We supply seating to laboratories, shop tills and assembly benches, and have nothing for worktops 900 to 1,000 mm high.
We want a drafting stool: a tall, armless swivel chair on castors, with a back and a footrest.

1. Quantity and cost: 20,000 a year. Making cost at most €75, with tooling spread over five years.
2. Seat height: 650 mm or less at its lowest, with at least 200 mm of adjustment. The sitter sets it while seated, with one hand.
3. Users up to 120 kg: 1,200 N on the seat, also when they perch toward its front, and 1,800 N once without permanent set.
4. Back: leans through at least 14 degrees, locks at any angle between, and takes a push of 300 N when locked. Its height adjusts without tools.
5. No seat or back control needs more than 50 N.
6. Footrest: within reach whichever way the sitter faces, good for 600 N wherever a foot can press, and adjustable in height by at least 120 mm without tools.
7. Stability to EN 1022. The whole stool turns within an 800 mm circle.
8. Castors must be exchangeable with the 11 x 22 mm stem type that our service staff carry.
9. Mass at most 15 kg, as staff lift it over door sills.
10. Seat and back wipe clean with detergent: no cloth and no seams. No bare sliding part behind the sitter may catch hair or clothing.
11. Our works presses, welds, bends tube, moulds plastics, foams, paints and assembles. Outside suppliers offer castings, machining, turned and cold-formed parts, springs, plating, woodwork, upholstery, glass fibre and extrusions.

The designer's answer:

**What the sitter does to the stool**

1. I design for four loads.
   - A heavy user perches with the weight 150 mm in front of the column: 1,200 N × 0.15 m = 180 Nm.
   - 1,800 N acts once on the middle of the seat.
   - 300 N on the middle of the back, 0.37 m above its hinge, gives 111 Nm.
   - 600 N acts on the footrest's rim.

**Standing tall inside 800 mm**

2. The base has five legs, with castor stems on a 340 mm radius. Between two legs the line through the stems is 340 × cos 36° = 275 mm out. With castors trailing inward the stool tips about a line 275 − 19 = 256 mm out, just beyond the footrest's centre line at 255 mm. On a 310 mm radius that line would be 232 mm out: about 880 N on the ring of the empty stool could lift the far castors, where a 120 kg user who steps up on it brings 1,200 N, and 81 N would tip the raised stool backward, against a limit that I take as 80 N. Four legs need a 389 mm radius for the same distance, and with castors turned outward they sweep 884 mm, which is over the limit. Five sweep about 786 mm. Perching loads the front castor to about 480 N, nearly all that a 50 kg castor may carry, so these are rated at 75 kg.
3. The base is moulded in PA6-GF30. Die-cast aluminium would also carry the load, but it is about twice as dense and needs finishing, so mass and cost decide. The legs are channels open below, with 3.5 mm walls and ribs of about 3 mm.

**Height while seated**

4. A bought gas column with 250 mm of stroke lifts the seat. On a screw spindle of 10 mm pitch, 200 mm would take 20 turns, and not with one hand. The column has a 50 mm tube, a 28 mm cylinder and self-holding cones, so neither end needs a fastener.
5. The cylinder's cone sits in a turned S355 socket, welded into a 3 mm S355 channel under the seat. A second plate ties the socket to the channel's walls, so that the perching moment doesn't bend the floor alone.
6. The height lever pushes the valve 42 mm from its pivot, and the paddle's middle is 128 mm out. With 120 N on the valve, the hand needs 120 × 42 / 128 = 39 N.

**A lean that locks anywhere**

7. A toothed sector would lock in steps: 3 mm teeth on a 36 mm arm are 5 degrees apart. Friction has no steps, but two faces would need a spring of about 9 kN to hold 111 Nm, even without a reserve. I therefore stack 12 slotted plates with 11 discs, which gives 24 faces.
8. The clamp spring is 4.9 mm shorter than free at 257 N/mm, which makes about 1,260 N. With friction taken as 0.2, the pack pulls 24 × 0.2 × 1,260 = 6.0 kN. Its arm about the hinge is 36 mm at the rear stop and 32 mm at the front one, so it holds 215 to 193 Nm against 111.
9. A cam lever draws the spring off the pack by 0.7 mm and passes centre, so its paddle stays up while the sitter chooses an angle. Two torsion springs bring the back forward. The ends of the plates' slots limit the lean to 16 degrees.

**Back and footrest want the same space**

10. The back stands on a bent 30 x 15 x 2.5 mm S355 tube, which slides in a folded holder. Bending at the holder's top is 300 N × 357 mm = 107 Nm, or about 130 MPa. A knob wedges the tube into V-ended slots, where it can't rock.
11. The tube's foot comes down behind the seat, over the footrest. Up to 88 mm of it would slide bare below the holder, so a fixed cover of 50 x 25 x 1.5 steel tube, welded under the holder's lower guide, encloses it. With the seat at its lowest, the cover clears the ring's highest position by 7 mm. That fixes the back's travel at 65 mm and the ring's top at 370 mm. With 100 mm of back travel the ring would have to stop about 34 mm lower, still farther from short legs on a raised seat.

**A footrest that grips a thin tube**

12. The ring is 530 mm across and turns and slides on the column, so it serves every direction. Fixed to the base it would be simpler, but it couldn't adjust.
13. A screw straight onto the chromed tube would dent it. The knob presses a steel shoe on a split nylon sleeve instead, and so pushes the column into two seats 115 degrees to either side. Each seat carries 1.18 times the stud's force.
14. A foot on the rim cocks the hub: 600 N × 255 mm over 49 mm of height is 3.1 kN at each end. At a friction of 0.15 that gives 0.94 kN, more than the 600 N. For a load spread round the ring, the knob's grip is an estimated 750 N at 2.5 Nm.

**Surfaces that wipe clean**

15. Both pads are integral-skin polyurethane, moulded round a plywood board and a steel insert. Stitched vinyl has seams. A polyethylene bellows covers the back's tube above its holder, and the steel cover encloses its foot below.

**Making, at 20,000 a year**

- Injection moulding: base, sleeve, knobs, paddles, spring arbor. They need draft and even walls. Knobs and paddles are moulded round their metal parts.
- Die casting in A380: the footrest's four-spoke hub and the back's bracket. Both have draft and cored sections.
- Press tools: channel, holder, guides, plates, discs, levers. One sheet thickness for each part, with round holes clear of the bends.
- Cold heading: pins, clamp shaft and pack bush, with small heads and no undercuts except rolled ones.
- Tube: the ring is rolled, butt-welded, polished and chromed; the back's tube has one bend of 200 mm radius; its cover is sawn and notched.
- Bent plywood for the seat board, blow moulding for the bellows, coiled wire for the springs, sawn stock for shoe and spacers.
- Bought: column, castors, screws, nuts, clips, rivet nuts, standoffs, tube plug.

**Assembly**

1. Push the castors into the base.
2. Screw the ring to its hub, add nut, shoe, sleeve and knob, and slide it onto the column from below. Stand the column in the base.
3. Stack plates and discs on their bush and pass the pack through the window in the channel's floor. Add slide, spring, spring seat and clamp shaft.
4. Pin the holder and its return springs to the channel, and the loose plates to the holder. Only then fit the clamp nut, as a clamped pack can't be lined up with its pin.
5. Fit both levers, with grease on the cam and none on the pack. Set the cam's play to 1.2 mm.
6. Screw on the seat and set it on the column.
7. Fit the upper stop screw, the plug and the bellows to the back's tube, and lower it into the holder. Add the lower stop screw through the cover's notch, then bracket, pad and knob.

**Check against the brief**

1. Cost: not costed. The nylon base, stamped lock and bought column serve it. Parts, work and a 100,000th of the tooling must be summed against the €75 before release.
2. Seat height: met, 592 to 842 mm at the middle against 650 for the lowest, and 250 mm of travel against 200.
3. Seat loads: to be tested. At 1,800 N I estimate up to 58 MPa in the base and 225 MPa in the channel, which yields at 355. Perching puts 480 N on one leg instead of 387 N, so the base may reach 72 MPa; its creep and fatigue at that stress must be worked out. The whole 1,200 N on one front corner may just yield a point at the channel's nose, whose walls must be deeper. Perching loads the front castor to about 480 N, of the 736 N that its 75 kg rating allows.
4. Back: lean met, 16 degrees against 14. The 300 N is met by calculation at both ends; the friction value is to be tested. Height adjusts without tools, but 65 mm is short until a smaller ring makes room for a longer cover. The locked back has about 4 mm of play at the pad.
5. Controls: height 39 N against 50, met by calculation. The back's knob takes 43 N each from finger and thumb at 2.5 Nm. The lock is estimated at 45 N, to be tested. With friction of 0.1 on cam and pin it takes 1,260 N × 5.7 mm / 141 mm = 51 N, so it needs a longer lever or a gentler cam.
6. Footrest: 150 mm of travel against 120, met. The 600 N is to be tested; a heavy step may leave a slight mark on the column, so the sleeve's pressure on its 1.5 mm wall must be worked out. The ring's top stays 472 mm below the highest seat, so for short legs the reach is missed there.
7. Circle: met, about 786 mm of 800. Stability: to be tested. I estimate that 96 N tips the raised stool backward, against a limit that I take as 80 N: the 24 mm gained over a 310 mm radius add about 730 N × 0.024 m = 18 Nm with 600 N on the seat, or 15 N at a height of 1.14 m. On the ring's outer edge, 1,200 N straight down tips the empty stool with 1,200 N × 9 mm = 11 Nm. The stool's own weight, centred about 80 mm behind the column, holds it with at least 134 N × 176 mm = 24 Nm. A climbing user's pull on the raised seat is not in that sum and is still to be tested.
8. Castor stems: met, 11 x 22 mm. Service staff need the 75 kg type as spares for this stool, as a 50 kg one fits but has no reserve. I still have to ask the buyer which they carry.
9. Mass: not shown yet. It is 13.7 kg by calculation, against 15. Denser foam could take it to 16.3 kg, so the foam's density must be fixed before release, and held.
10. Cleaning: met, as both pads have a closed skin without cloth or seams. Covering: not yet met. The bellows above the holder and the steel cover below it hide the tube, but the cover's 10 mm notch for the stop screw stays open at the side, where the screw's head passes 4 mm inside the wall and could catch hair. The notch needs a plug.

**Still to be changed**

The model that follows doesn't have these changes yet, and they hold up the release.

1. Make the ring small enough to rise in front of the cover on the back tube's foot. Its size and top height have to be worked out for short legs and for room under the lock's paddle. Then lengthen the cover and the back's travel.
2. Plug the cover's notch.
3. Deepen the walls of the channel's nose.
4. Lengthen the lock's lever or ease its cam.

design.py (build123d, millimetres) builds the pieces and their assembly, and ends with product, the parts list, where each made piece names the folder of its shop programs. Its other words: bodies: what moves as one, the first standing still; joins: how the copies of a body hold; joints: a tree, each at 0 in the pose drawn; stops: copies that meet at the end of a range; loops: pins that close a linkage; followers: pushed along until they touch; springs: their two ends; order: each copy with the way it comes from, and how far; show: about six seconds of the product at work; set: formed after fitting; along: threaded on before the wire is fixed; seat: steadied by a rider; carries: the load of its use; yearly: how many are made in a year; spec: the ratings, loads, sizes and flows of such a product. Part 1 of 2:

FILE: design.py
"""Drafting stool: gas lift, foot ring, castors, and a back that leans and slides. The sitter faces +y."""
from functools import cache
from math import acos, asin, atan2, copysign, cos, degrees, hypot, radians, sin, tan

from build123d import *
from build123d.topology import SkipClean


# Standard parts: M8 head and nut, wave washer; hole, head and set length of the M5 rivet nut
STUD_HEAD, NUT_H, WAVE_T = (13, 5.3), 6.8, 0.5
RIVET_D, RIVET_HEAD, RIVET_L = 7, 8, 9.5

# Base and castors
LEGS, LEG_R, LEG_AT, LEG_TIP, LEG_FORK = 5, 340, 54.5, 21, 50
BASE_Z, BASE_H, BASE_WALL, BASE_EDGE, HUB_FOOT = 58, 89, 3.5, 12, 31
BASE_CROWN = [(10, 87), (180, 72), (370, 23)]
BASE_ARCH = [(60, HUB_FOOT), (135, 40), (210, 32), (LEG_R - 19, 0)]
CROSS_RIBS, RIB_T = (115, 190, 265), 3.2
STEM_D, STEM_L = 11, 22  # standard 11 x 22 grip-ring castor stem
WHEEL_R, CASTOR_W, TRAIL = 25, 56, 19
CASTOR_WAYS = (58, 126, 198, 200, 312)  # the way each trails

# Gas column: standard 50 mm tube and 28 mm cylinder, cones of 1 deg 26 min a side
TUBE_R, CYLINDER_R, CONE = 25, 14, tan(radians(1 + 26 / 60))
TUBE_TOP, CAP_H = 477, 4
STROKE, PIN_PROUD, VALVE_LIFT, TUBE_BORE, BUSH_L, BUMPER_Z = 250, 6, 2.5, 23.5, 100, 120
SINK = 75  # the seat goes down so far and up by the rest of the stroke: 590 to 840 high
PIP_D, PIP_H, PIP_AT = 8, 2, 125  # pressed out of the tube, it stops the foot ring below the paddles and the back bar's cover on the lowest seat

# Foot ring
RING_R, RING_D, RING_WALL, RING_UP, SPOKES = 255, 20, 2, 60, 4
SPIDER_Z, SPIDER_H, SPIDER_R, SPOKE_W, SPOKE_ROOT, DIE_DRAFT = 207, 49, 35.5, 18, 12, 2
SPIDER_ARCH = [(SPIDER_R + 0.5, 0), (SPIDER_R + 1.5, 6), (RING_R - 14, 31)]
HUB_BORE, SCREW_SEAT, RIVET_SEAT, NUT_POCKET, LUG_END = 28.8, 45, 49.5, 49, 56
SLEEVE_PLAY, SLIT, COLLAR_R, COLLAR_H, LIP, LIP_H, LANDS, LAND_W, LAND_ARC = 0.35, 6, 34, 3, 0.7, 2.5, 15, 6, 322
# The knob presses a steel shoe on the sleeve's key, and the column into a V of two hollow seats in the hub, which are a little flatter than the sleeve and cradle the thin tube
V_AT, V_EASE, KEY_X, SHOE_W, SHOE_T, SHOE_H = 115, 0.8, 28.8, 12, 3, 34
CHANNEL = (SPIDER_R - 1, RING_R - 9.5)
RING_KNOB_AT, RING_KNOB_UP = 225, 25
RING_RANGE = (BASE_Z + BASE_H + COLLAR_H - SPIDER_Z, 93)
KNOB_R, KNOB_TOP, KNOB_H, FLUTES, STUD_L = 29, 8.5, 27, 14, 50

# Housing; pivot pin and clamp shaft lie at MECH_Z, half way up its walls
MECH_Z, PLATE, THIN = 600, 3, 2.5
HALF_W, HALF_H, FLANGE_X, FLANGE_R = 28, 25, 62, 8
PIVOT_Y, CLAMP_Y = -226, -160
REAR_Y, FLOOR_END, FLANGE_START, FRONT_Y = PIVOT_Y - 14, 28, -190, 100
EAR_TOP, EAR_R, NOSE = 16, 2.8, [(60, 4), (FRONT_Y, 9)]
WINDOW_Y, WINDOW_X, WINDOW_TOP = (PIVOT_Y - 4, CLAMP_Y - 10), 0, -17.5  # way out for the friction plates
SEAT_SCREWS = [(x, y) for x in (-50, 50) for y in (-120, 80)]  # 100 x 200 seat pattern
SOCKET_R, SOCKET_COLLAR, SOCKET_H, SOCKET_DROP, SOCKET_HOLE = 17, 19, 28, 10, 34.2
BRACE_Z, BRACE_REAR, WELD_GAP = -13, -36, 0.1  # the welding jig springs the walls onto brace and guides
PIN_D, PIN_HOLE, PIN_PLAY, M5_HOLE, M6_HOLE = 10, 10.3, 0.8, 5.5, 6.6
CLOSE_HOLE = 10.1  # wherever play would shake the locked back; reamed in line through both walls

# Back holder, from its pivot, square to the bar
LEAN, LEAN_RANGE = 12, (-16, 0)  # it stands on its rear stop, as further back the raised stool would tip
HOLDER_X, HOLDER_REAR, HOLDER_FRONT, HOLDER_TOP, HOLDER_FOOT, BAR_GUIDE_END = HALF_W + 0.5 + PLATE, -73, 18, 14, -50, -26
HOLDER_R, STUD_HOLE = 12, 9
WELD_NUT_D, WELD_NUT_L = 20, 10  # inside the left wall, so that the knob draws it on
LINK_PIN, SPRING_PIN, KNOB_Z = (0, -38), (-32, -13), -13
COIL_R, COIL_WIRE, COIL_PITCH, COILS, COIL_PRELOAD = 10, 3.5, 4.1, 4, 35  # return springs

# Friction lock: 1,300 N on 24 dry faces (friction taken as 0.2) holds 220 Nm, twice the rated push on the back
PLATES, PLATE_T, DISC_T, PLATE_W, BUSH_D, BUSH_HOLE, BUSH_FLANGE, FLANGE_T = 12, 1, 0.5, 23, 13, 13.2, 21, 2.5
PACK_X = PLATE - HALF_W + FLANGE_T
PACK_END = PACK_X + PLATES * (PLATE_T + DISC_T) - DISC_T
SLIDE_H, FORK_GAP, FORK_W, FORK_TIP, FORK_R, FORK_BEND, JIG_HOLE, GUIDE_PLAY = 25, 33, 20, 11, 8, 1.5 * THIN, 5, 0.4
GUIDE = (FORK_GAP + 2 * THIN + 2 * GUIDE_PLAY, SLIDE_H + 2 * GUIDE_PLAY)
SPRING_X = HALF_W + 2  # the spring's seat stands off the wall, so that the shaft's nut sets the cam's play both ways
SPRING_D, SPRING_WIRE, SPRING_COILS, SPRING_FREE, SPRING_L = 25, 5, 3, 37.4, SPRING_X - PACK_END - THIN
SHAFT_L, SHAFT_THREAD, SHAFT_HEAD_D, SHAFT_HEAD_H, NECK_W, NECK_L, NECK_R = 90, 26, 21, 7, 10.1, 4, 1.5
CAM_FLAT, CAM_NOSE, TAIL_TOP, TAIL_FOOT = 13, 4.5, -14, -22
CAM_PLAY, RELEASE = 1.2, 0.7  # the cam first crosses its play, which is the pack's reserve for wear, and then frees the pack
CAM_X = SPRING_X + THIN + SHAFT_HEAD_H + CAM_PLAY + CAM_FLAT

# Levers
LEVER_T, LEVER_SLOT, ARM_H, TANG_H, TANG_L, PADDLE_FOOT = 5, 7, 15, 9, 26, -7
LOCK_DROOP, LOCK_ARM, LIFT_DROOP, LIFT_ARM, LIFT_X, LIFT_Z, NOSE_H = 39, 90, 25, 77, 42, -3, 12
VALVE_PLAY = 2  # over the release pin, as the column's cone may seat 1.5 higher or lower
PADDLE_L, PADDLE_CROWN = 102, [(-5, 8), (45, 8.5), (105, -0.5)]
PADDLE_PLAN = [(0, -13, 7), (32, -27, 50), (PADDLE_L, -18, 16), (PADDLE_L, 20, 22), (44, 39, 42), (0, 13, 7)]
SPACER_D, SPACER_WALL = 14, 1.5
LEVER_SPACER, SHORT_SPACER, LONG_SPACER = (FORK_GAP - LEVER_T) / 2 - 0.5, HOLDER_X - PLATE + PACK_X - 0.5, HOLDER_X - PLATE - PACK_END - 0.5

# Seat, from the top of the housing; rows: y, height in the middle, height at the sides
SEAT_PLAN = [(205, -208, 160), (238, 215, 70)]
SEAT_ROWS = [(-225, 54, 48), (-150, 42, 42), (-60, 40, 43), (30, 44, 54), (120, 56, 70), (175, 56, 70), (230, 43, 56)]
SEAT_T, SEAT_EDGE, SEAT_UNDER_EDGE = 38, 14, 11
BLOCK, BLOCK_PITCH, BLOCK_H, BLOCK_START, BLOCK_ROWS = 38, 46, 2, -148, (5, 7, 7, 9, 9, 9, 9, 7)
BLOCKS = [((k - (count - 1) / 2) * BLOCK_PITCH, BLOCK_START + row * BLOCK_PITCH) for row, count in enumerate(BLOCK_ROWS) for k in range(count)]
BOARD_PLAN = [(180, -183, 135), (211, 190, 60)]  # 25 inside the rim all round
BOARD_T, BOARD_FLAT, BOARD_BEND, BOARD_R, T_NUT_D, T_NUT_FLANGE = 12, 100, 12, 100, 7.5, (9.5, 1.5)
BOARD_BARE = [(150, -200), (138, -60), (215, 65), (215, 200)]  # foam covers its underside only at the rear corners

# Back bar and bellows, from the bar's foot
BAR_W, BAR_T, BAR_WALL, BAR_CORNER, BAR_Y, BAR_FOOT = 30, 15, 2.5, 3, -49, -70
BAR_LOWER, BAR_BEND, BAR_R, BAR_UPPER = 284, 7, 200, 160
BACK_RANGE, STOP_HEAD = (-65, 0), 8.5  # with the seat down, the cover of the bar's foot stays 7 above the ring on its pip
COVER, COVER_WALL, COVER_NOTCH = (50, 25), 1.5, 10
COVER_L = HOLDER_FOOT - BAR_FOOT - BACK_RANGE[0] + 3  # down to the plug's head on the lowered bar
STOPS = (HOLDER_FOOT - BAR_FOOT - BACK_RANGE[1] - STOP_HEAD / 2, HOLDER_TOP - BAR_FOOT - BACK_RANGE[0] + STOP_HEAD / 2)
CREST, ROOT, BELLOWS_WALL = (62, 34, 10), (50, 22, 6), 0.45  # folds deep and thin enough to follow the back by hand
FOLDS, NECK_BEAD = [7.5] * 26 + [10] * 9, (53, 25, 7.5)

# Back pad, from the middle of its bracket
BACK_R, BACK_T, BACK_EDGE, BOSS_H = 385, 28, 13, 8  # the boss holds the pad clear of the bellows
BACK_OUTLINE = [(0, 147), (62, 138), (123, 108), (182, 54), (210, -14), (200, -83), (143, -125), (88, -143), (64, -167), (38, -176), (0, -178)]
SLOT_L, SLOT_H, SLOT_UP = 106, 38, 79
BRACKET_X, BRACKET_H, HAT_X, HAT_H, WING_R, WING_T, RIM = 60, 58, 25, 25, 16, 5, 4
RIM_TIP, RIM_ROOT, ROOT_R = 8, 15, 4  # the wings' rims and ribs rise toward the socket
BAR_TOP, CROWN_SCREW, HAT_BAR = 26, 7, WING_T + BAR_T / 2
POCKET_DEPTH = BAR_TOP + BRACKET_H / 2
POCKET_PLAY, POCKET_DRAFT, SEAT_W, SEAT_SIDE_W, SEAT_STOCK, SEAT_R = 0.3, 1.3, 18, 5, 1.5, 6  # four seats for the bar; their stock at the pocket's floor
BACK_SCREWS = [(x, z) for x in (-45, 45) for z in (-16, 16)]
# The insert follows the pad's outline and rings the hand slot; the foam keys into its wings' holes
INSERT_T, INSERT_FLAT, INSERT_BEND, SLOT_LINING, KEY_HOLE = 2, 70, 22, 6, 36
INSERT_MIDDLE = [(42, -159, 20), (60, -127, 10), (INSERT_FLAT, -127), (INSERT_FLAT, 116), (64, 116, 10), (28, 131, 60)]
INSERT_WING = [(0, -127), (8, -127, 10), (122, -86, 45), (136, 0, 90), (70, 82, 150), (8, 116, 10), (0, 116)]
KEY_HOLES = [(45, 45), (45, -70), (85, -20)]
STANDOFF_D, STANDOFF_L = 8.7, 22

UP = (Align.CENTER, Align.CENTER, Align.MIN)
DOWN = (Align.CENTER, Align.CENTER, Align.MAX)


def swung(corners, angle):
    """Corners (x, y, radius) turned about the origin."""
    c, s = cos(radians(angle)), sin(radians(angle))
    return [(x * c - y * s, x * s + y * c, *r) for x, y, *r in corners]


def both(half):
    """The right half of an outline, and its mirror image."""
    return half + [(-x, *rest) for x, *rest in half[::-1] if x]


def rounded(corners):
    """A face through corners (x, y) or (x, y, radius)."""
    with BuildSketch() as face:
        Polygon(*[c[:2] for c in corners], align=None)
        for x, y, *r in corners:
            if r:
                fillet(face.vertices().sort_by_distance((x, y, 0))[0], r[0])
    return face.sketch


def prism(corners, height, plane=Plane.XY, taper=0):
    with BuildPart() as part:
        with BuildSketch(plane):
            add(rounded(corners))
        extrude(amount=height, taper=taper)
    return part.part


def turned(profile):
    """A profile (r, z) revolved about z."""
    with BuildPart() as part:
        with BuildSketch(Plane.XZ):
            add(rounded(profile))
        revolve(axis=Axis.Z)
    return part.part


def tube(outside, bore, length):
    with BuildPart() as part:
        Cylinder(outside / 2, length, align=UP)
        Hole(bore / 2)
    return part.part


def rivet_hole():
    """Countersunk hole through one wall of a tube, for an M5 rivet nut."""
    return turned([(0, -5), (RIVET_D / 2, -5), (RIVET_D / 2, (RIVET_D - RIVET_HEAD) / 2), (RIVET_HEAD / 2 + 1, 1), (0, 1)])


def under(arch, curve=Spline):
    """All that lies below the lower edge of legs or spokes, which is level at hub and tip."""
    with BuildPart() as part:
        with BuildSketch(Plane.XZ.rotated((0, 0, 135))):
            with BuildLine():
                curve(arch)
                Polyline(arch[-1], (600, arch[-1][1]), (600, -60), (0, -60), (0, arch[0][1]), arch[0])
            make_face()
        revolve(axis=Axis.Z)
    return part.part


def crown(arc, inset):
    """All that lies below an arc through three points (x, z), lowered by inset."""
    with BuildPart() as part:
        with BuildSketch(Plane.XZ):
            with BuildLine():
                top = ThreePointArc([(x, z - inset) for x, z in arc])
                Polyline(top @ 1, (arc[-1][0], -20), (arc[0][0], -20), top @ 0)
            make_face()
        extrude(amount=60, both=True)
    return part.part


# ---- Base and foot ring

@cache
def leg(inset):
    """A crowned leg with its fifth of the hub, as a solid less a skin."""
    tip, half = LEG_R + LEG_TIP - inset, LEG_TIP - inset
    plan = [(tip, -half, half - 1), (tip, half, half - 1), *swung([(LEG_FORK - inset / sin(radians(180 / LEGS)), 0, 30 + inset)], 180 / LEGS)]
    with BuildPart() as part:
        add(prism([c for k in range(LEGS) for c in swung(plan, k * 360 / LEGS)], BASE_H + 5, Plane.XY.offset(-1), 1.5))
        add(prism([(0, 0), *swung([(500, 0)], -180 / LEGS), *swung([(500, 0)], 180 / LEGS)], 2 * BASE_H, Plane.XY.offset(-5)), mode=Mode.INTERSECT)
        add(crown(BASE_CROWN, inset), mode=Mode.INTERSECT)
        fillet(part.faces().sort_by(Axis.Z)[-1].edges().filter_by(lambda e: e.center().X > 35), BASE_EDGE - inset)
    return part.part


def make_base():
    with BuildPart() as pockets:  # ribbed channel under the leg
        add(leg(BASE_WALL))
        with BuildSketch(Plane.XY.offset(BASE_H)):
            Circle(TUBE_R + BASE_WALL)
            Rectangle(LEG_R + 30, RIB_T, align=(Align.MIN, Align.CENTER))
            with PolarLocations(40, 2, -180 / LEGS, 720 / LEGS):
                Rectangle(80, RIB_T)
            with Locations([(r, 0) for r in CROSS_RIBS]):
                Rectangle(RIB_T, 60)
            with Locations((LEG_R, 0)):
                Circle(STEM_D / 2 + 4.5)
        extrude(amount=-BASE_H - 5, taper=0.55, mode=Mode.SUBTRACT)
    with BuildPart() as socket:
        add(leg(BASE_WALL))
        with Locations((LEG_R, 0)):
            Cylinder(STEM_D / 2, BASE_H, mode=Mode.INTERSECT)
    with BuildPart() as fifth:
        add(leg(0))
        add([pockets.part, socket.part], mode=Mode.SUBTRACT)
        add(under(BASE_ARCH), mode=Mode.SUBTRACT)
    with BuildPart() as part:
        with PolarLocations(0, LEGS):
            add(fifth.part)
        add(turned([(0, BASE_H - 4), (33, BASE_H - 4), (32, BASE_H, 1), (0, BASE_H)]))
        Cone(TUBE_R - BASE_H * CONE, TUBE_R, BASE_H, align=UP, mode=Mode.SUBTRACT)  # seat of the 50 mm column cone
    return part.part


def make_spider(drilled=True):
    lug = Plane.XY.rotated((0, 0, RING_KNOB_AT))
    with BuildPart() as hollow:  # the spokes are channels
        with BuildSketch():
            RectangleRounded(CHANNEL[1] - CHANNEL[0], SPOKE_W - 7, 3)
        extrude(amount=SPIDER_H - 4, taper=DIE_DRAFT)
        fillet(hollow.edges().group_by(Axis.Z)[-1], 1)
    with BuildPart() as part:
        with BuildSketch() as plan:
            Circle(SPIDER_R)
            with PolarLocations(RING_R / 2, SPOKES):
                Rectangle(RING_R, SPOKE_W)
            fillet(plan.vertices().sort_by_distance((0, 0, 0))[:2 * SPOKES], SPOKE_ROOT)
        extrude(amount=SPIDER_H, taper=DIE_DRAFT)
        fillet(part.edges().group_by(Axis.Z)[-1], 2)
        add(prism([(20, -12), (LUG_END, -12, 4), (LUG_END, 12, 4), (20, 12)], SHOE_H + 4, lug, DIE_DRAFT))
        with PolarLocations(RING_R, SPOKES):
            add(turned([(0, 20), (11.5, 20), (10.3, RING_UP - 7), (0, RING_UP - 7)]))
            add(turned([(0, 20), (7.3, 20), (6, SCREW_SEAT, 0.5), (3.2, SCREW_SEAT), (2.9, RIVET_SEAT), (4.7, RIVET_SEAT), (6, RING_UP), (0, RING_UP)]), mode=Mode.SUBTRACT)
        with Locations((0, 0, RING_UP)):  # saddles for the ring
            Torus(RING_R, RING_D / 2, rotation=(0, 0, 45), mode=Mode.SUBTRACT)
        with PolarLocations(sum(CHANNEL) / 2, SPOKES):
            add(hollow.part, mode=Mode.SUBTRACT)
        with BuildSketch(lug):  # pocket that keeps the M8 nut from turning
            with Locations((NUT_POCKET - 5, 0)):
                RectangleRounded(10, 15, 1.5)
        extrude(amount=RING_KNOB_UP + 7.7, taper=DIE_DRAFT, mode=Mode.SUBTRACT)
        with BuildSketch(lug), Locations((KEY_X + SHOE_T + 1.5, 0)):  # keyway for the sleeve's key and the shoe
            RectangleRounded(12, SHOE_W + 3, 1.5, align=(Align.MAX, Align.CENTER))
        extrude(amount=SHOE_H + 0.5, taper=DIE_DRAFT, mode=Mode.SUBTRACT)
        if drilled:
            with Locations(lug.location * Location((0, 0, RING_KNOB_UP), (0, 90, 0))):
                Cylinder(STUD_HOLE / 2, 60, align=UP, mode=Mode.SUBTRACT)
        with BuildSketch(lug):
            Circle(HUB_BORE)
            for seat in (V_AT, -V_AT):
                with Locations(swung([(-V_EASE, 0)], seat)):
                    Circle(HUB_BORE - SLEEVE_PLAY + V_EASE, mode=Mode.INTERSECT)
        extrude(amount=SPIDER_H, taper=DIE_DRAFT, mode=Mode.SUBTRACT)
        add(under(SPIDER_ARCH, Polyline), mode=Mode.SUBTRACT)
    return part.part


def make_sleeve():
    """Split liner whose straight lands grip the column all round and from end to end. Its lip snaps over the hub, and its key keeps the slit opposite the knob."""
    neck, top = HUB_BORE - SPIDER_H * tan(radians(DIE_DRAFT)), SPIDER_H + LIP_H
    collar = [(COLLAR_R, -COLLAR_H), (COLLAR_R - 0.1, -0.2), (HUB_BORE - SLEEVE_PLAY, 0)]
    lip = [(neck - SLEEVE_PLAY, SPIDER_H), (neck - SLEEVE_PLAY, SPIDER_H + 0.4), (neck + LIP, SPIDER_H + 0.5), (neck - SLEEVE_PLAY, top)]
    with BuildPart() as part:
        add(turned(collar + lip + [(TUBE_R + 0.1, top), (TUBE_R + 0.65, -COLLAR_H)]))
        with BuildSketch(Plane.XY.offset(top)):
            with PolarLocations(TUBE_R - 0.5, LANDS, -90 - LAND_ARC / 2, LAND_ARC, endpoint=True):
                Rectangle(2.6, LAND_W)
            Circle(TUBE_R, mode=Mode.SUBTRACT)
        extrude(amount=-top - COLLAR_H)
        add(prism(both([(SHOE_W / 2, -KEY_X), (SHOE_W / 2, -TUBE_R - 0.5)]), SHOE_H + 1, Plane.XY.offset(-1)))
        add(prism([(0, 0), (SLIT, 2 * TUBE_R), (-SLIT, 2 * TUBE_R)], top + COLLAR_H, Plane.XY.offset(-COLLAR_H)), mode=Mode.SUBTRACT)
    return part.part


def make_shoe():
    with BuildPart() as part:
        Box(SHOE_T, SHOE_W, SHOE_H, align=UP)
    return part.part


RING_NUTS = [at * Location((0, 0, -RING_D / 2), (180, 0, 0)) for at in PolarLocations(RING_R, SPOKES)]


def make_foot_ring():
    """Rolled tube, butt-welded between two spokes and polished."""
    with BuildPart() as part, SkipClean():
        with BuildSketch(Plane.XZ.rotated((0, 0, 180 / SPOKES))), Locations((RING_R, 0)):
            Circle(RING_D / 2)
            Circle(RING_D / 2 - RING_WALL, mode=Mode.SUBTRACT)
        revolve(axis=Axis.Z, clean=False)
        with Locations(RING_NUTS):
            add(rivet_hole(), clean=False, mode=Mode.SUBTRACT)
    return part.part


def make_knob():
    rim = KNOB_TOP - KNOB_H
    with BuildPart() as part:
        add(turned([(0, rim), (KNOB_R, rim), (KNOB_R - 1, KNOB_TOP, 7), (0, KNOB_TOP)]))
        with Locations((0, 0, rim)), PolarLocations(KNOB_R + 2.5, FLUTES, 180 / FLUTES):
            Cone(4, 5, KNOB_H, align=UP, mode=Mode.SUBTRACT)
        add(turned([(7, rim), (KNOB_R - 4, rim), (KNOB_R - 5, KNOB_TOP - 3, 4), (10.5, KNOB_TOP - 3, 1), (10, -3, 1), (7.5, -3, 1)]), mode=Mode.SUBTRACT)
        add(make_stud(), mode=Mode.SUBTRACT)
    return part.part

# ---- Mechanism

def make_housing():
    inside, floor = HALF_W - PLATE, PLATE - HALF_H
    right, left = Plane.YZ.offset(HALF_W), Plane.YZ.offset(-inside)
    with BuildPart() as part:
        outer = [(HALF_W, -HALF_H, 2 * PLATE), (HALF_W, -floor, PLATE), (FLANGE_X, -floor)]
        add(prism(both(outer + [(FLANGE_X, HALF_H), (inside, HALF_H, 2 * PLATE), (inside, floor, PLATE)]), FRONT_Y - REAR_Y, Plane.XZ.offset(-FRONT_Y)))
        with BuildSketch(Plane.YZ):
            add(rounded([(FLOOR_END, -HALF_H), (FRONT_Y, -HALF_H), *NOSE[::-1], (FLOOR_END, -EAR_TOP)]))
            add(rounded([(REAR_Y, EAR_TOP), (FLANGE_START, EAR_TOP, EAR_R), (FLANGE_START, HALF_H), (REAR_Y, HALF_H)]))
            with Locations((PIVOT_Y, 0)):
                Circle(CLOSE_HOLE / 2)
        extrude(amount=FLANGE_X, both=True, mode=Mode.SUBTRACT)
        fillet(part.edges().filter_by(Axis.Z).filter_by(lambda e: abs(e.center().X) > FLANGE_X - 1), FLANGE_R)
        with BuildSketch(right):  # guide of the slide, slot of the height lever
            with Locations((CLAMP_Y, 0)):
                Rectangle(*GUIDE)
            Rectangle(LEVER_SLOT, 2 * NOSE_H)
        with BuildSketch(left), Locations((CLAMP_Y, 0)):
            Circle(CLOSE_HOLE / 2)
        extrude(amount=-PLATE, mode=Mode.SUBTRACT)
        with Locations((WINDOW_X, WINDOW_Y[1], WINDOW_TOP)):
            Box(HALF_W, WINDOW_Y[1] - WINDOW_Y[0], HALF_H, align=Align.MAX, mode=Mode.SUBTRACT)
        Hole(SOCKET_HOLE / 2)
        with Locations(SEAT_SCREWS):
            Hole(M6_HOLE / 2)
    return part.part

def make_socket():
    """Takes the column's 28 mm top cone."""
    bore = [(CYLINDER_R - SOCKET_H * CONE, SOCKET_H), (CYLINDER_R, 0)]
    return turned([(SOCKET_COLLAR, 0), (SOCKET_COLLAR, SOCKET_DROP), (SOCKET_R, SOCKET_DROP), (SOCKET_R, SOCKET_H - 1), (SOCKET_R - 1, SOCKET_H), *bore])


SOCKET_BRACE = both([(HALF_W - PLATE - WELD_GAP, y, 2) for y in (BRACE_REAR, FLOOR_END)])


def make_socket_brace():
    """Holds the socket's top between the walls, so that a leaning sitter doesn't bend the housing's floor."""
    with BuildPart() as part:
        add(prism(SOCKET_BRACE, PLATE))
        Hole(SOCKET_HOLE / 2)
    return part.part


def channel(half, back, tip, t, r):
    """Section of a U with the inner radius r."""
    return both([(half, back, r + t), (half, tip), (half - t, tip), (half - t, back + t, r)])


def make_holder():
    with BuildPart() as part:
        add(prism(channel(HOLDER_X, HOLDER_REAR, HOLDER_FRONT, PLATE, PLATE), HOLDER_TOP - HOLDER_FOOT, Plane.XY.offset(HOLDER_FOOT)))
        fillet(part.edges().filter_by(Axis.X).group_by(Axis.Y)[-1], HOLDER_R)
        with Locations(Plane.YZ), Locations((0, 0), LINK_PIN):
            Hole(CLOSE_HOLE / 2)
        with Locations(Plane.YZ), Locations(SPRING_PIN):
            Hole(PIN_HOLE / 2)
        with Locations(Plane.YZ), Locations((BAR_Y, KNOB_Z)):
            Cylinder(STUD_HOLE / 2, HOLDER_X, align=DOWN, mode=Mode.SUBTRACT)
    return part.part


BAR_GUIDE = both([(HOLDER_X - PLATE - WELD_GAP, HOLDER_REAR + PLATE - BAR_Y, PLATE), (HOLDER_X - PLATE - WELD_GAP, BAR_GUIDE_END - BAR_Y, PLATE / 2)])
# The slot's right end is a V, tangent to the bar's corners: the knob wedges the bar into it, so that it can't rock
SLOT_X, SLOT_Y, V_FLANK = BAR_W / 2 + GUIDE_PLAY, BAR_T / 2 + GUIDE_PLAY, radians(30)
V_START = SLOT_X - BAR_CORNER + (BAR_CORNER - (BAR_CORNER + GUIDE_PLAY) * cos(V_FLANK)) / sin(V_FLANK)
SLOT_SIDE = [(SLOT_X + 1, SLOT_Y - (SLOT_X + 1 - V_START) * tan(V_FLANK), 1.5), (V_START, SLOT_Y, 2), (-SLOT_X, SLOT_Y, 2)]
BAR_SLOT = SLOT_SIDE + [(x, -y, r) for x, y, r in SLOT_SIDE[::-1]]


def make_bar_guide():
    """Closes the holder above and below, and leads the bar's thrust into its side walls."""
    with BuildPart() as part:
        with BuildSketch():
            add(rounded(BAR_GUIDE))
            add(rounded(BAR_SLOT), mode=Mode.SUBTRACT)
        extrude(amount=PLATE)
    return part.part


def make_bar_cover():
    """Fixed under the holder, it encloses the bar's foot. The lower stop screw goes in through its notch."""
    with BuildPart() as part:
        with BuildSketch():
            RectangleRounded(*COVER, 2 * COVER_WALL)
            RectangleRounded(COVER[0] - 2 * COVER_WALL, COVER[1] - 2 * COVER_WALL, COVER_WALL, mode=Mode.SUBTRACT)
        extrude(amount=-COVER_L)
        with Locations((-COVER[0] / 2, 0, 0)):
            Box(COVER_NOTCH, COVER_NOTCH, 2 * COVER_NOTCH, mode=Mode.SUBTRACT)
    return part.part


def link(lean):
    """The link pin as seen from the clamp shaft (y, z)."""
    (y, z), = swung([LINK_PIN], LEAN + lean)
    return y + PIVOT_Y - CLAMP_Y, z


SLOT_FAR, SLOT_NEAR = (hypot(*link(lean)) + way * (BUSH_HOLE - BUSH_D) / 2 for lean, way in zip(LEAN_RANGE, (-1, 1)))


def make_friction_plate():
    """The ends of its slot stop the back's lean."""
    with BuildPart() as part:
        with BuildSketch():
            SlotCenterPoint((SLOT_FAR / 2, 0), (SLOT_FAR, 0), PLATE_W)
            SlotCenterPoint(((SLOT_NEAR + SLOT_FAR) / 2, 0), (SLOT_FAR, 0), BUSH_HOLE, mode=Mode.SUBTRACT)
            Circle(CLOSE_HOLE / 2, mode=Mode.SUBTRACT)
        extrude(amount=PLATE_T)
    return part.part


def make_friction_disc():
    return tube(PLATE_W, BUSH_HOLE, DISC_T)


PACK_BUSH_L = FLANGE_T + PACK_END - PACK_X + THIN + 1
PACK_BUSH = [(BUSH_FLANGE / 2, 0), (BUSH_FLANGE / 2, FLANGE_T), (BUSH_D / 2, FLANGE_T), (BUSH_D / 2, PACK_BUSH_L - 0.5), (BUSH_D / 2 - 0.5, PACK_BUSH_L)]


def make_pack_bush():
    """Plates and discs are stacked on it at the bench, and go into the housing as one."""
    return turned([*PACK_BUSH, (CLOSE_HOLE / 2, PACK_BUSH_L), (CLOSE_HOLE / 2, 0)])


def fork(reach, width):
    """A U with its web on y = 0, and eyes for a lever's pin at y = reach."""
    with BuildPart() as part:
        add(prism(channel(FORK_GAP / 2 + THIN, 0, reach + FORK_TIP, THIN, FORK_BEND), width, Plane.XY.offset(-width / 2)))
        fillet(part.edges().filter_by(Axis.X).group_by(Axis.Y)[-1], FORK_R)
        with Locations(Plane.YZ), Locations((reach, 0)):
            Hole(PIN_HOLE / 2)
    return part.part


SLIDE_REACH, FORK_REACH = CAM_X - PACK_END, HALF_H - PLATE - LIFT_Z


def make_slide():
    with BuildPart() as part:
        add(fork(SLIDE_REACH, SLIDE_H))
        with Locations(Plane.XZ):
            Hole(BUSH_HOLE / 2)
    return part.part


def make_lever_fork():
    with BuildPart() as part:
        add(fork(FORK_REACH, FORK_W))
        with Locations(Plane.XZ):  # locates it in the welding jig
            Hole(JIG_HOLE / 2)
    return part.part


# The spring's seat has notches at the sides for the slide's legs, and above and below for the lock lever's tail
NOTCH_X, NOTCH_Y = FORK_GAP / 2 - GUIDE_PLAY, SLIDE_H / 2 + GUIDE_PLAY
H_CORNER = [(NOTCH_X, NOTCH_Y, 1.25), (24, NOTCH_Y, 2), (24, 18, 2), (5, 18, 2), (5, SPRING_D / 2, 1.25)]
H_PLATE = both([(x, -y, r) for x, y, r in H_CORNER[::-1]] + H_CORNER)
NECK_HOLE = both([(PIN_HOLE / 2, side * PIN_HOLE / 2, THIN / 2) for side in (-1, 1)])


def make_spring_seat():
    """Its square hole keeps the clamp shaft from turning while the nut is set."""
    with BuildPart() as part:
        add(prism(H_PLATE, THIN))
        add(prism(NECK_HOLE, THIN), mode=Mode.SUBTRACT)
    return part.part


SHAFT_HEAD = [(SHAFT_HEAD_D / 2 - 0.5, 0), (SHAFT_HEAD_D / 2, 0.5), (SHAFT_HEAD_D / 2, SHAFT_HEAD_H - 0.5), (SHAFT_HEAD_D / 2 - 0.5, SHAFT_HEAD_H), (0, SHAFT_HEAD_H)]


def make_clamp_shaft():
    """M10, with a square neck; the cam runs on its hardened head."""
    with BuildPart() as part:
        add(turned([(0, -SHAFT_L), (PIN_D / 2, -SHAFT_L), (PIN_D / 2, 0), *SHAFT_HEAD]))
        with BuildSketch():
            RectangleRounded(NECK_W, NECK_W, NECK_R)
        extrude(amount=-NECK_L)
    return part.part


def tang(start):
    """The notch in its lower edge keys the paddle."""
    edge = TANG_H / 2
    return [(start + x, z, 2.5) for x, z in ((13, -edge), (17, 1.5 - edge), (21, -edge), (TANG_L, -edge), (TANG_L, edge))]


def arm(length):
    """A lever from its eye outward, ending in the tang."""
    edge = [(12, 13, 20), (34, ARM_H / 2, 20), (length - 8, ARM_H / 2, 3), (length - 1, TANG_H / 2, 3)]
    return [(x, -y, r) for x, y, r in edge] + tang(length) + edge[::-1]


# The cam has a flat for locked and a flat for free. Its nose passes centre 3.5 degrees before free, so the lever stays up; down, its tail meets the housing
CAM_CORNER = (CAM_FLAT + CAM_PLAY + RELEASE - CAM_FLAT * cos(radians(LOCK_DROOP))) / sin(radians(LOCK_DROOP))
CAM = swung([(-CAM_FLAT, CAM_CORNER, CAM_NOSE), (-CAM_FLAT, 0, 10)], LOCK_DROOP)
TAIL = swung([(-10, TAIL_TOP, 2.5), (HALF_W - CAM_X, TAIL_TOP, 2.5), (HALF_W - CAM_X, TAIL_FOOT, 2.5), (10, TAIL_FOOT, 20)], LOCK_DROOP)
LOCK_LEVER = arm(LOCK_ARM)[1:] + [(CAM[0][0], 13, 3), *CAM, *TAIL]
NOSE_TOP, NOSE_FOOT = NOSE_H - LIFT_Z, VALVE_PLAY - LIFT_Z
HEIGHT_LEVER = arm(LIFT_ARM) + swung([(4, NOSE_TOP, 12), (-LIFT_X - 4, NOSE_TOP, 4), (-LIFT_X - 4, NOSE_FOOT, 4), (-24, NOSE_FOOT, 5), (-9, -11, 12)], LIFT_DROOP)
LIFT_SWING = round(degrees((VALVE_PLAY + VALVE_LIFT) / LIFT_X))


def lever(outline):
    with BuildPart() as part:
        add(prism(outline, LEVER_T, Plane.XZ.offset(-LEVER_T / 2)))
        with Locations(Plane.XZ):
            Hole(PIN_HOLE / 2)
    return part.part


def make_lock_lever():
    return lever(LOCK_LEVER)


def make_height_lever():
    return lever(HEIGHT_LEVER)


def blade(inset):
    """The paddle as a solid, less a skin."""
    plan = [(x + inset * ((x == 0) - (x == PADDLE_L)), y - copysign(inset, y), r - inset) for x, y, r in PADDLE_PLAN]
    with BuildPart() as part:
        add(prism(plan, 20, Plane.XY.offset(PADDLE_FOOT), 2))
        add(crown(PADDLE_CROWN, inset), mode=Mode.INTERSECT)
        fillet(part.faces().sort_by(Axis.Z)[-1].edges(), 5 - inset)
    return part.part


def make_paddle():
    with BuildPart() as hollow:
        add(blade(2.5))
        add(prism([(-2, -5.6), (TANG_L + 3, -5.6, 2), (TANG_L + 3, 5.6, 2), (-2, 5.6)], -20, Plane.XY.offset(10), 1), mode=Mode.SUBTRACT)
    with BuildPart() as part:
        add(blade(0))
        add([hollow.part, Pos(-LIFT_ARM, 0) * make_height_lever()], mode=Mode.SUBTRACT)
    return part.part


def make_spacer(length):
    return tube(SPACER_D, SPACER_D - 2 * SPACER_WALL, length)


ARBOR_L, ARBOR_COLLAR = 2 * (HALF_W - PLATE) - 1, 11


def make_spring_arbor():
    """Sleeves the pivot pin and keeps the two return springs apart."""
    half = [(5.15, 0), (5.4, ARBOR_L / 2), (7.2, ARBOR_L / 2), (7.5, 1.5), (ARBOR_COLLAR - 0.1, 1.5), (ARBOR_COLLAR, 0)]
    return turned(half + [(r, -z) for r, z in half[-2:0:-1]])


# A return spring stands on the housing's floor with one leg and lifts the holder's spring pin with the other
FOOT_TIP = (-10, PLATE - HALF_H + 1.4)  # the slanting foot bears on the edge of its end
FOOT_LEG, LIFT_LEG = (hypot(*FOOT_TIP) ** 2 - COIL_R ** 2) ** 0.5, 36
COIL_START = degrees(atan2(FOOT_TIP[1], FOOT_TIP[0]) + acos(COIL_R / hypot(*FOOT_TIP)))
COIL_END = LEAN - 90 + degrees(atan2(SPRING_PIN[1], SPRING_PIN[0]) + asin((COIL_R + (PIN_D + COIL_WIRE) / 2) / hypot(*SPRING_PIN)))
COIL_ANGLE = 360 * COILS + (COIL_END - COIL_START) % 360
COIL_L = COIL_PITCH * COIL_ANGLE / 360
LIFT_TIP, = swung([(COIL_R, LIFT_LEG)], COIL_END)


def make_return_spring():
    foot = [(*p, 0) for p in swung([(COIL_R, -FOOT_LEG * k / 6) for k in range(6, 0, -1)], COIL_START)]
    coil = [(*swung([(COIL_R, 0)], COIL_START + COIL_ANGLE * k / 72)[0], COIL_L * k / 72) for k in range(73)]
    lift = [(*p, COIL_L) for p in swung([(COIL_R, LIFT_LEG * k / 9) for k in range(1, 10)], COIL_END)]
    with BuildPart() as part:
        with BuildLine():
            wire = Spline(foot + coil + lift)
        with BuildSketch(Plane(wire @ 0, z_dir=wire % 0)):
            Circle(COIL_WIRE / 2)
        sweep()
    return part.part


def make_clamp_spring():
    return tube(SPRING_D, SPRING_D - 2 * SPRING_WIRE, SPRING_L)


CLIP_GROOVE, CLIP_D, CLIP_T = 8, 16, 1  # DIN 6799 for a shaft of 10
HOLDER_PIN, LEVER_PIN = 2 * HOLDER_X + PIN_PLAY, FORK_GAP + 2 * THIN + PIN_PLAY
PIN_END, CLIP_PLAY = 3.5, 0.05


def pin_blank(grip):
    """Profile of a headed pin; the head bears on z = 0."""
    end, r = -grip - PIN_END, PIN_D / 2
    return [(0, end), (r - 0.7, end), (r, end + 0.7), (r, 0), (r + 2.5, 0), (r + 2.5, 2), (r + 1, 3), (0, 3)]


def make_pin(grip):
    with BuildPart() as part:
        add(turned(pin_blank(grip)))
        with Locations((0, 0, -grip - CLIP_T - CLIP_PLAY)):
            add(tube(PIN_D + 1, CLIP_GROOVE, CLIP_T + CLIP_PLAY), mode=Mode.SUBTRACT)
    return part.part


# ---- Seat

@cache
def below_seat(drop):
    """All that lies under the sitting surface, lowered by drop."""
    with BuildPart() as part:
        for y, middle, side in SEAT_ROWS:
            with BuildSketch(Plane.XZ.offset(-y)):
                with BuildLine():
                    dish = Bezier((-260, side - drop), (0, 2 * middle - side - drop), (260, side - drop))
                    Polyline(dish @ 1, (260, -40 - drop), (-260, -40 - drop), dish @ 0)
                make_face()
        loft()
    return part.part


def dished(thickness):
    """A slab that is level in the middle, and whose sides rise."""
    a = radians(BOARD_BEND)
    rise = (260 - BOARD_FLAT) * tan(a)
    side = [(BOARD_FLAT, 0, BOARD_R + BOARD_T), (260, rise), (260, rise + thickness / cos(a)), (BOARD_FLAT - thickness * tan(a / 2), thickness, BOARD_R)]
    return prism(both(side), 500, Plane.XZ.offset(-250))


@cache
def bent_board():
    with BuildPart() as part:
        add(dished(BOARD_T))
        add(prism(both(BOARD_PLAN), 50), mode=Mode.INTERSECT)
    return part.part


@cache
def seat_skin():
    """The seat pad's outside."""
    with BuildPart() as bed:  # wraps the board's edge
        add(prism(both([(x + 5, y + copysign(5, y), r + 5) for x, y, r in BOARD_PLAN]), 34, taper=-20))
        add(dished(40), mode=Mode.INTERSECT)
    with BuildPart() as bare:  # where the board lies on the mould's lid
        add(prism(both(BOARD_BARE), 30, taper=5))
        add(prism(both(BOARD_PLAN), 30, taper=5), mode=Mode.INTERSECT)
        add(dished(40), mode=Mode.SUBTRACT)
    with BuildPart() as part:
        add(prism(both(SEAT_PLAN), 90, Plane.XY.offset(-10), 2))
        add(below_seat(0), mode=Mode.INTERSECT)
        add(below_seat(SEAT_T), mode=Mode.SUBTRACT)
        for side, radius in ((-1, SEAT_EDGE), (0, SEAT_UNDER_EDGE)):
            fillet(part.faces().sort_by(SortBy.AREA)[-2:].sort_by(Axis.Z)[side].edges(), radius)
        add(bed.part)
        add(bare.part, mode=Mode.SUBTRACT)
        with BuildSketch(Plane.XY.offset(SEAT_T - 2)), Locations(BLOCKS):
            RectangleRounded(BLOCK, BLOCK, 5)
        extrude(amount=50)
        add(below_seat(-BLOCK_H), mode=Mode.INTERSECT)
    return part.part


def make_seat_pad():
    with BuildPart() as part:
        add(seat_skin())
        add(bent_board(), mode=Mode.SUBTRACT)
        with Locations([(x, y, BOARD_T) for x, y in SEAT_SCREWS]):
            Cylinder(*T_NUT_FLANGE, align=UP, mode=Mode.SUBTRACT)
    return part.part


def make_seat_board():
    with BuildPart() as part:
        add(bent_board())
        with Locations(SEAT_SCREWS):
            Hole(T_NUT_D / 2)
    return part.part


# ---- Back

BAR_ARC = BAR_R * radians(BAR_BEND)
BAR_L = BAR_LOWER + BAR_ARC + BAR_UPPER


def on_bar(s):
    """The place s along the bar from its foot."""
    bend = degrees(min(max(s - BAR_LOWER, 0), BAR_ARC) / BAR_R)
    return Pos(0, BAR_R, min(s, BAR_LOWER)) * Rot(-bend, 0, 0) * Pos(0, -BAR_R, max(s - BAR_LOWER - BAR_ARC, 0))


BAR_HEAD = on_bar(BAR_L - BAR_TOP)
# Mouths of the holes (z points out): rivet nuts for the two stops and the bracket's screw
BAR_NUTS = [*[Location((-BAR_W / 2, 0, z), (0, -90, 0)) for z in STOPS], BAR_HEAD * Location((0, -BAR_T / 2, CROWN_SCREW), (90, 0, 0))]


def make_back_bar():
    with BuildPart() as part:
        with BuildLine():
            a, b, c, d, e = (on_bar(s).position for s in (0, BAR_LOWER, BAR_LOWER + BAR_ARC / 2, BAR_LOWER + BAR_ARC, BAR_L))
            Line(a, b)
            ThreePointArc(b, c, d)
            Line(d, e)
        with BuildSketch():
            RectangleRounded(BAR_W, BAR_T, BAR_CORNER)
            offset(amount=-BAR_WALL, mode=Mode.SUBTRACT)
        sweep()
        with Locations(BAR_NUTS):
            add(rivet_hole(), mode=Mode.SUBTRACT)
    return part.part


BELLOWS_ENDS = (HOLDER_TOP - BAR_FOOT, BAR_L - BAR_TOP - BRACKET_H / 2 - 1.5)


@cache
def section(size, inset):
    with BuildSketch() as face:
        RectangleRounded(size[0] - 2 * inset, size[1] - 2 * inset, size[2] - inset)
    return face.wire()


def pleats(wall=0):
    """The bellows' outline at each turn of its skin, or of its inside."""
    s, top = BELLOWS_ENDS
    rows, s, skin = [(s, ROOT)], s + 4, 0.7 * wall
    for pitch in FOLDS:
        root, crest = 0.08 * pitch + skin, 0.34 * pitch + skin
        rows += [(s + root, ROOT), (s + crest, CREST), (s + pitch - crest, CREST), (s + pitch - root, ROOT)]
        s += pitch
    rows += [(s + 3, ROOT), (s + 6, NECK_BEAD), (s + 8, NECK_BEAD), (s + 11, ROOT)]
    return [on_bar(s) * section(size, wall) for s, size in rows] + [Pos(on_bar(top).position) * section(ROOT, wall)]


def make_bellows():
    outside, inside = pleats(), pleats(BELLOWS_WALL)
    walls = [face for side in (outside, inside) for face in Shell.make_loft(side, ruled=True).faces()]
    with BuildPart() as part:
        add(Solid(Shell(walls + [Face(outside[end], [inside[end]]) for end in (0, -1)])), clean=False)
    return part.part


POCKET_FLOOR = Plane((0, POCKET_PLAY / 2 - HAT_BAR, BAR_TOP))  # the screw draws the bar onto the rear seat
POCKET = (BAR_W + POCKET_PLAY, BAR_T + POCKET_PLAY)

def bar_pocket():
    """The room for the bar's head as cast: drafted, with a raised seat on each of its four sides"""
    with BuildPart() as part:
        with BuildSketch(POCKET_FLOOR):
            RectangleRounded(*POCKET, BAR_CORNER)
        extrude(amount=-POCKET_DEPTH - 30, taper=-POCKET_DRAFT)
        with BuildSketch(POCKET_FLOOR):
            with GridLocations(0, POCKET[1] + 10 - 2 * SEAT_STOCK, 1, 2):
                RectangleRounded(SEAT_W, 10, 1.5)
            with GridLocations(POCKET[0] + 10 - 2 * SEAT_STOCK, 0, 2, 1):
                RectangleRounded(10, SEAT_SIDE_W, 1.5)
        extrude(amount=-POCKET_DEPTH, taper=POCKET_DRAFT, mode=Mode.SUBTRACT)
    return part.part


def make_back_bracket(milled=True):
    """A closed socket for the bar's head, and ribbed wings of metal that the pad's screws clamp without creep; they lie on y = 0."""
    with BuildPart() as panels:  # sunk between each wing's rim and rib
        inner, outer, top = HAT_X + 1, BRACKET_X - RIM, BRACKET_H / 2 - RIM
        add(prism([(inner, RIM / 2, 3), (outer, RIM / 2, 3), (outer, top, WING_R - RIM), (inner, top, 3)], RIM_ROOT, Plane.XZ.offset(WING_T), -3))
        fillet(panels.faces().sort_by(Axis.Y)[-1].edges(), 1.5)
        mirror(about=Plane.XY)
        mirror(about=Plane.YZ)
    with BuildPart() as part:
        with BuildSketch(Plane.XZ):
            RectangleRounded(2 * BRACKET_X, BRACKET_H, WING_R)
        extrude(amount=HAT_H, taper=1)
        with BuildSketch():
            add(rounded(both([(BRACKET_X, 0), (BRACKET_X, -RIM_TIP), (HAT_X, -RIM_ROOT, ROOT_R), (HAT_X - 0.3, -HAT_H, 2)])))
        extrude(amount=BRACKET_H, both=True, mode=Mode.INTERSECT)
        fillet(part.faces().sort_by(Axis.Y)[0].edges().filter_by(Axis.X), 1.5)
        add(panels.part, mode=Mode.SUBTRACT)
        with BuildSketch(Plane.XZ), GridLocations(2 * HAT_X - 9, (BRACKET_H - RIM) / 2, 2, 2):  # cored beside the bar
            RectangleRounded(5, (BRACKET_H - 3 * RIM) / 2, 2)
        extrude(amount=HAT_H - WING_T, taper=2.2, mode=Mode.SUBTRACT)
        add(bar_pocket(), mode=Mode.SUBTRACT)
        if milled:
            with BuildSketch(POCKET_FLOOR):
                RectangleRounded(*POCKET, SEAT_R)
            extrude(amount=-POCKET_DEPTH, mode=Mode.SUBTRACT)
        with Locations(Plane.XZ), Locations(BACK_SCREWS):
            Cone(M6_HOLE / 2, M6_HOLE / 2 + 0.2, WING_T, align=UP, mode=Mode.SUBTRACT)
        with Locations(Plane.XZ.offset(HAT_H)), Locations((0, CROWN_SCREW)):
            Cone(M5_HOLE / 2 - 0.1, M5_HOLE / 2 + 0.2, BAR_T / 2, align=DOWN, mode=Mode.SUBTRACT)
    return part.part

@cache
def back_skin():
    """The back pad's outside."""
    with BuildPart() as part:
        with BuildSketch(Plane.XZ.offset(10)):
            with BuildLine():
                Spline(BACK_OUTLINE, tangents=[(1, 0), (-1, 0)])
                mirror(about=Plane.YZ)
            make_face()
        extrude(amount=-140)
        with Locations((0, BACK_R, -200)):
            add(tube(2 * BACK_R, 2 * (BACK_R - BACK_T), 400), mode=Mode.INTERSECT)
        fillet(part.faces().filter_by(GeomType.CYLINDER).edges(), BACK_EDGE)
        with BuildSketch(Plane.XZ.offset(-BACK_T / 2 - 2)), Locations((0, SLOT_UP)):
            RectangleRounded(SLOT_L, SLOT_H, 18)
        extrude(amount=25, both=True, taper=-3, mode=Mode.SUBTRACT)
        fillet([e for face in part.faces().sort_by(SortBy.AREA)[-2:] for e in face.inner_wires()[0].edges()], 6)
        boss = [(BRACKET_X + 2, -BRACKET_H / 2 - 2, WING_R + 2), (BRACKET_X + 2, BRACKET_H / 2 + 2, WING_R + 2)]
        add(prism(both(boss), -BOSS_H - 11, Plane.XZ.offset(BOSS_H), -20))
    return part.part


def make_back_pad():
    with BuildPart() as part:
        add(back_skin())
        add(make_back_insert(), mode=Mode.SUBTRACT)
        with Locations(Plane.XZ.offset(BOSS_H)), Locations(BACK_SCREWS):
            Cylinder(STANDOFF_D / 2, STANDOFF_L, align=DOWN, mode=Mode.SUBTRACT)
    return part.part


def make_back_insert():
    front = STANDOFF_L - BOSS_H
    hinge = Pos(INSERT_FLAT, front + INSERT_T)
    with BuildPart() as part:
        add(prism(both(INSERT_MIDDLE), INSERT_T, Plane.XZ.offset(-front)))
        revolve(part.faces().sort_by(Axis.X)[-1], hinge.z_axis, INSERT_BEND)
        with BuildSketch(hinge * Rot(0, 0, INSERT_BEND) * Plane.XZ.offset(INSERT_T).location):
            add(rounded(INSERT_WING))
            with Locations(KEY_HOLES):
                Circle(KEY_HOLE / 2, mode=Mode.SUBTRACT)
        extrude(amount=INSERT_T)
        mirror(about=Plane.YZ)
        with BuildSketch(Plane.XZ.offset(-front)):
            with Locations((0, SLOT_UP)):
                SlotOverall(SLOT_L + 2 * SLOT_LINING, SLOT_H + 2 * SLOT_LINING)
            with Locations(BACK_SCREWS):
                Circle(STANDOFF_D / 2)
        extrude(amount=INSERT_T, mode=Mode.SUBTRACT)
    return part.part


# ---- Bought units and standard parts

def make_column_tube():
    foot, hub = BASE_Z + HUB_FOOT, BASE_Z + BASE_H
    r = TUBE_R - (hub - 1 - foot) * CONE
    with BuildPart() as part:
        add(turned([(0, foot), (r, foot), (TUBE_R, hub - 1), (TUBE_R, TUBE_TOP), (TUBE_BORE, TUBE_TOP), (TUBE_BORE, hub), (r - 1.5, BUMPER_Z), (0, BUMPER_Z)]))
        with Locations(Rot(0, 0, PIP_AT) * Location((TUBE_R, 0, SPIDER_Z + SPIDER_H + LIP_H + RING_RANGE[1] + PIP_D / 2), (0, 90, 0))):
            add(turned([(0, -1), (PIP_D / 2, -1), (PIP_D / 2, PIP_H, 1), (0, PIP_H)]))
    return part.part


def make_guide_bush():
    bore = CYLINDER_R + 0.05
    return turned([(bore, -BUSH_L), (TUBE_BORE, -BUSH_L), (TUBE_BORE, 0), (TUBE_R + 2, 0), (TUBE_R + 2, CAP_H, 2), (bore, CAP_H)])


def make_column_cylinder():
    foot, cone, top = BUMPER_Z + SINK, MECH_Z - HALF_H - SOCKET_DROP + 1, MECH_Z - PIN_PROUD
    return turned([(0, foot), (CYLINDER_R, foot), (CYLINDER_R, cone), (CYLINDER_R - (top - cone) * CONE, top, 1), (4.05, top), (4.05, top - 10 - VALVE_LIFT), (0, top - 10 - VALVE_LIFT)])


def make_release_pin():
    return turned([(0, -PIN_PROUD - 10), (4, -PIN_PROUD - 10), (4, 0, 1.5), (0, 0)])


def make_castor_stem():
    r = STEM_D / 2 + 0.04
    return turned([(0, -26), (4, -26), (4, -2), (8, -2), (8, 0), (r, 0), (r, STEM_L, 2), (0, STEM_L)])


def make_castor_hood():
    axle = Plane.XZ.shift_origin((TRAIL, 0, WHEEL_R))
    with BuildPart() as part:
        with Locations(axle):
            Cylinder(WHEEL_R + 3.5, CASTOR_W - 6)
        fillet(part.edges().filter_by(GeomType.CIRCLE), 2)
        split(bisect_by=Plane.XY.offset(WHEEL_R - 6))
        add(turned([(0, WHEEL_R - 6), (14, WHEEL_R - 6, 6), (14, BASE_Z - 2, 1), (0, BASE_Z - 2)]))
        with Locations(axle):
            Hole(4.1)
            with Locations((0, 0, 26), (0, 0, -26)):
                Cylinder(WHEEL_R + 1, 40, mode=Mode.SUBTRACT)
        with Locations((0, 0, BASE_Z)):
            Hole(4.1, 27)
    return part.part


def make_castor_wheels():
    half = [(4, 6.5), (WHEEL_R, 6.5, 1), (WHEEL_R, CASTOR_W / 2 - 3, 2), (10, CASTOR_W / 2), (0, CASTOR_W / 2)]
    return turned(half + [(r, -z, *e) for r, z, *e in half[::-1]])


def hexagon(flats, height):
    with BuildPart() as part:
        with BuildSketch():
            RegularPolygon(flats / 2, 6, major_radius=False)
        extrude(amount=height)
    return part.part


def make_stud():
    with BuildPart() as part:
        add(hexagon(*STUD_HEAD))
        Cylinder(4, STUD_L, align=DOWN)
    return part.part


def make_nut(d, flats, height, collar=0):
    with BuildPart() as part:
        add(hexagon(flats, height))
        Cylinder(flats / 2 - 0.5, height + collar, align=UP)
        Hole(d / 2)
    return part.part


def make_screw(d, length, head, height, edge):
    with BuildPart() as part:
        add(turned([(0, -length), (d / 2 - 0.5, -length), (d / 2, 0.5 - length), (d / 2, 0), (head / 2, 0), (head / 2, height, edge), (0, height)]))
        with Locations((0, 0, height / 2)):
            add(hexagon(0.7 * d, height), mode=Mode.SUBTRACT)
    return part.part


def make_clip():
    with BuildPart() as part:
        add(tube(CLIP_D, CLIP_GROOVE, CLIP_T))
        Box(CLIP_D, 0.8 * CLIP_GROOVE, 3 * CLIP_T, align=(Align.MIN, Align.CENTER, Align.CENTER), mode=Mode.SUBTRACT)
    return part.part


def make_t_nut():
    r, t = T_NUT_FLANGE
    return turned([(3, -9), (T_NUT_D / 2, -9), (T_NUT_D / 2, 0), (r, 0), (r, t), (3, t)])


def make_rivet_nut():
    """As set: its shank has bulged behind the wall."""
    r = RIVET_D / 2
    return turned([(3, 0), (RIVET_HEAD / 2, 0), (r, -0.5), (r, -2.6), (r + 1, -3.2), (r, -3.9), (r, -RIVET_L), (2.5, -RIVET_L), (2.5, -4), (3, -4)])


def make_bar_plug():
    with BuildPart() as part:
        with BuildSketch():
            RectangleRounded(BAR_W, BAR_T, BAR_CORNER)
        extrude(amount=3)
        with BuildSketch():
            RectangleRounded(BAR_W - 2 * BAR_WALL, BAR_T - 2 * BAR_WALL, BAR_CORNER - BAR_WALL)
        extrude(amount=-11)
    return part.part


# ---- Places

ALONG_X, ALONG_Y = Rot(0, 90, 0), Rot(-90, 0, 0)
MECH, SEAT, SPIDER = Pos(0, 0, MECH_Z), Pos(0, 0, MECH_Z + HALF_H), Pos(0, 0, SPIDER_Z)
PIVOT, CLAMP = MECH * Pos(0, PIVOT_Y), MECH * Pos(0, CLAMP_Y)
HOLDER = PIVOT * Rot(LEAN, 0, 0)
LINK = HOLDER * Pos(0, *LINK_PIN)
BAR = HOLDER * Pos(GUIDE_PLAY, BAR_Y, BAR_FOOT)  # the knob holds it in the slots' V
BRACKET = BAR * BAR_HEAD * Pos(0, HAT_BAR)
BACK = BRACKET * Pos(0, BOSS_H)
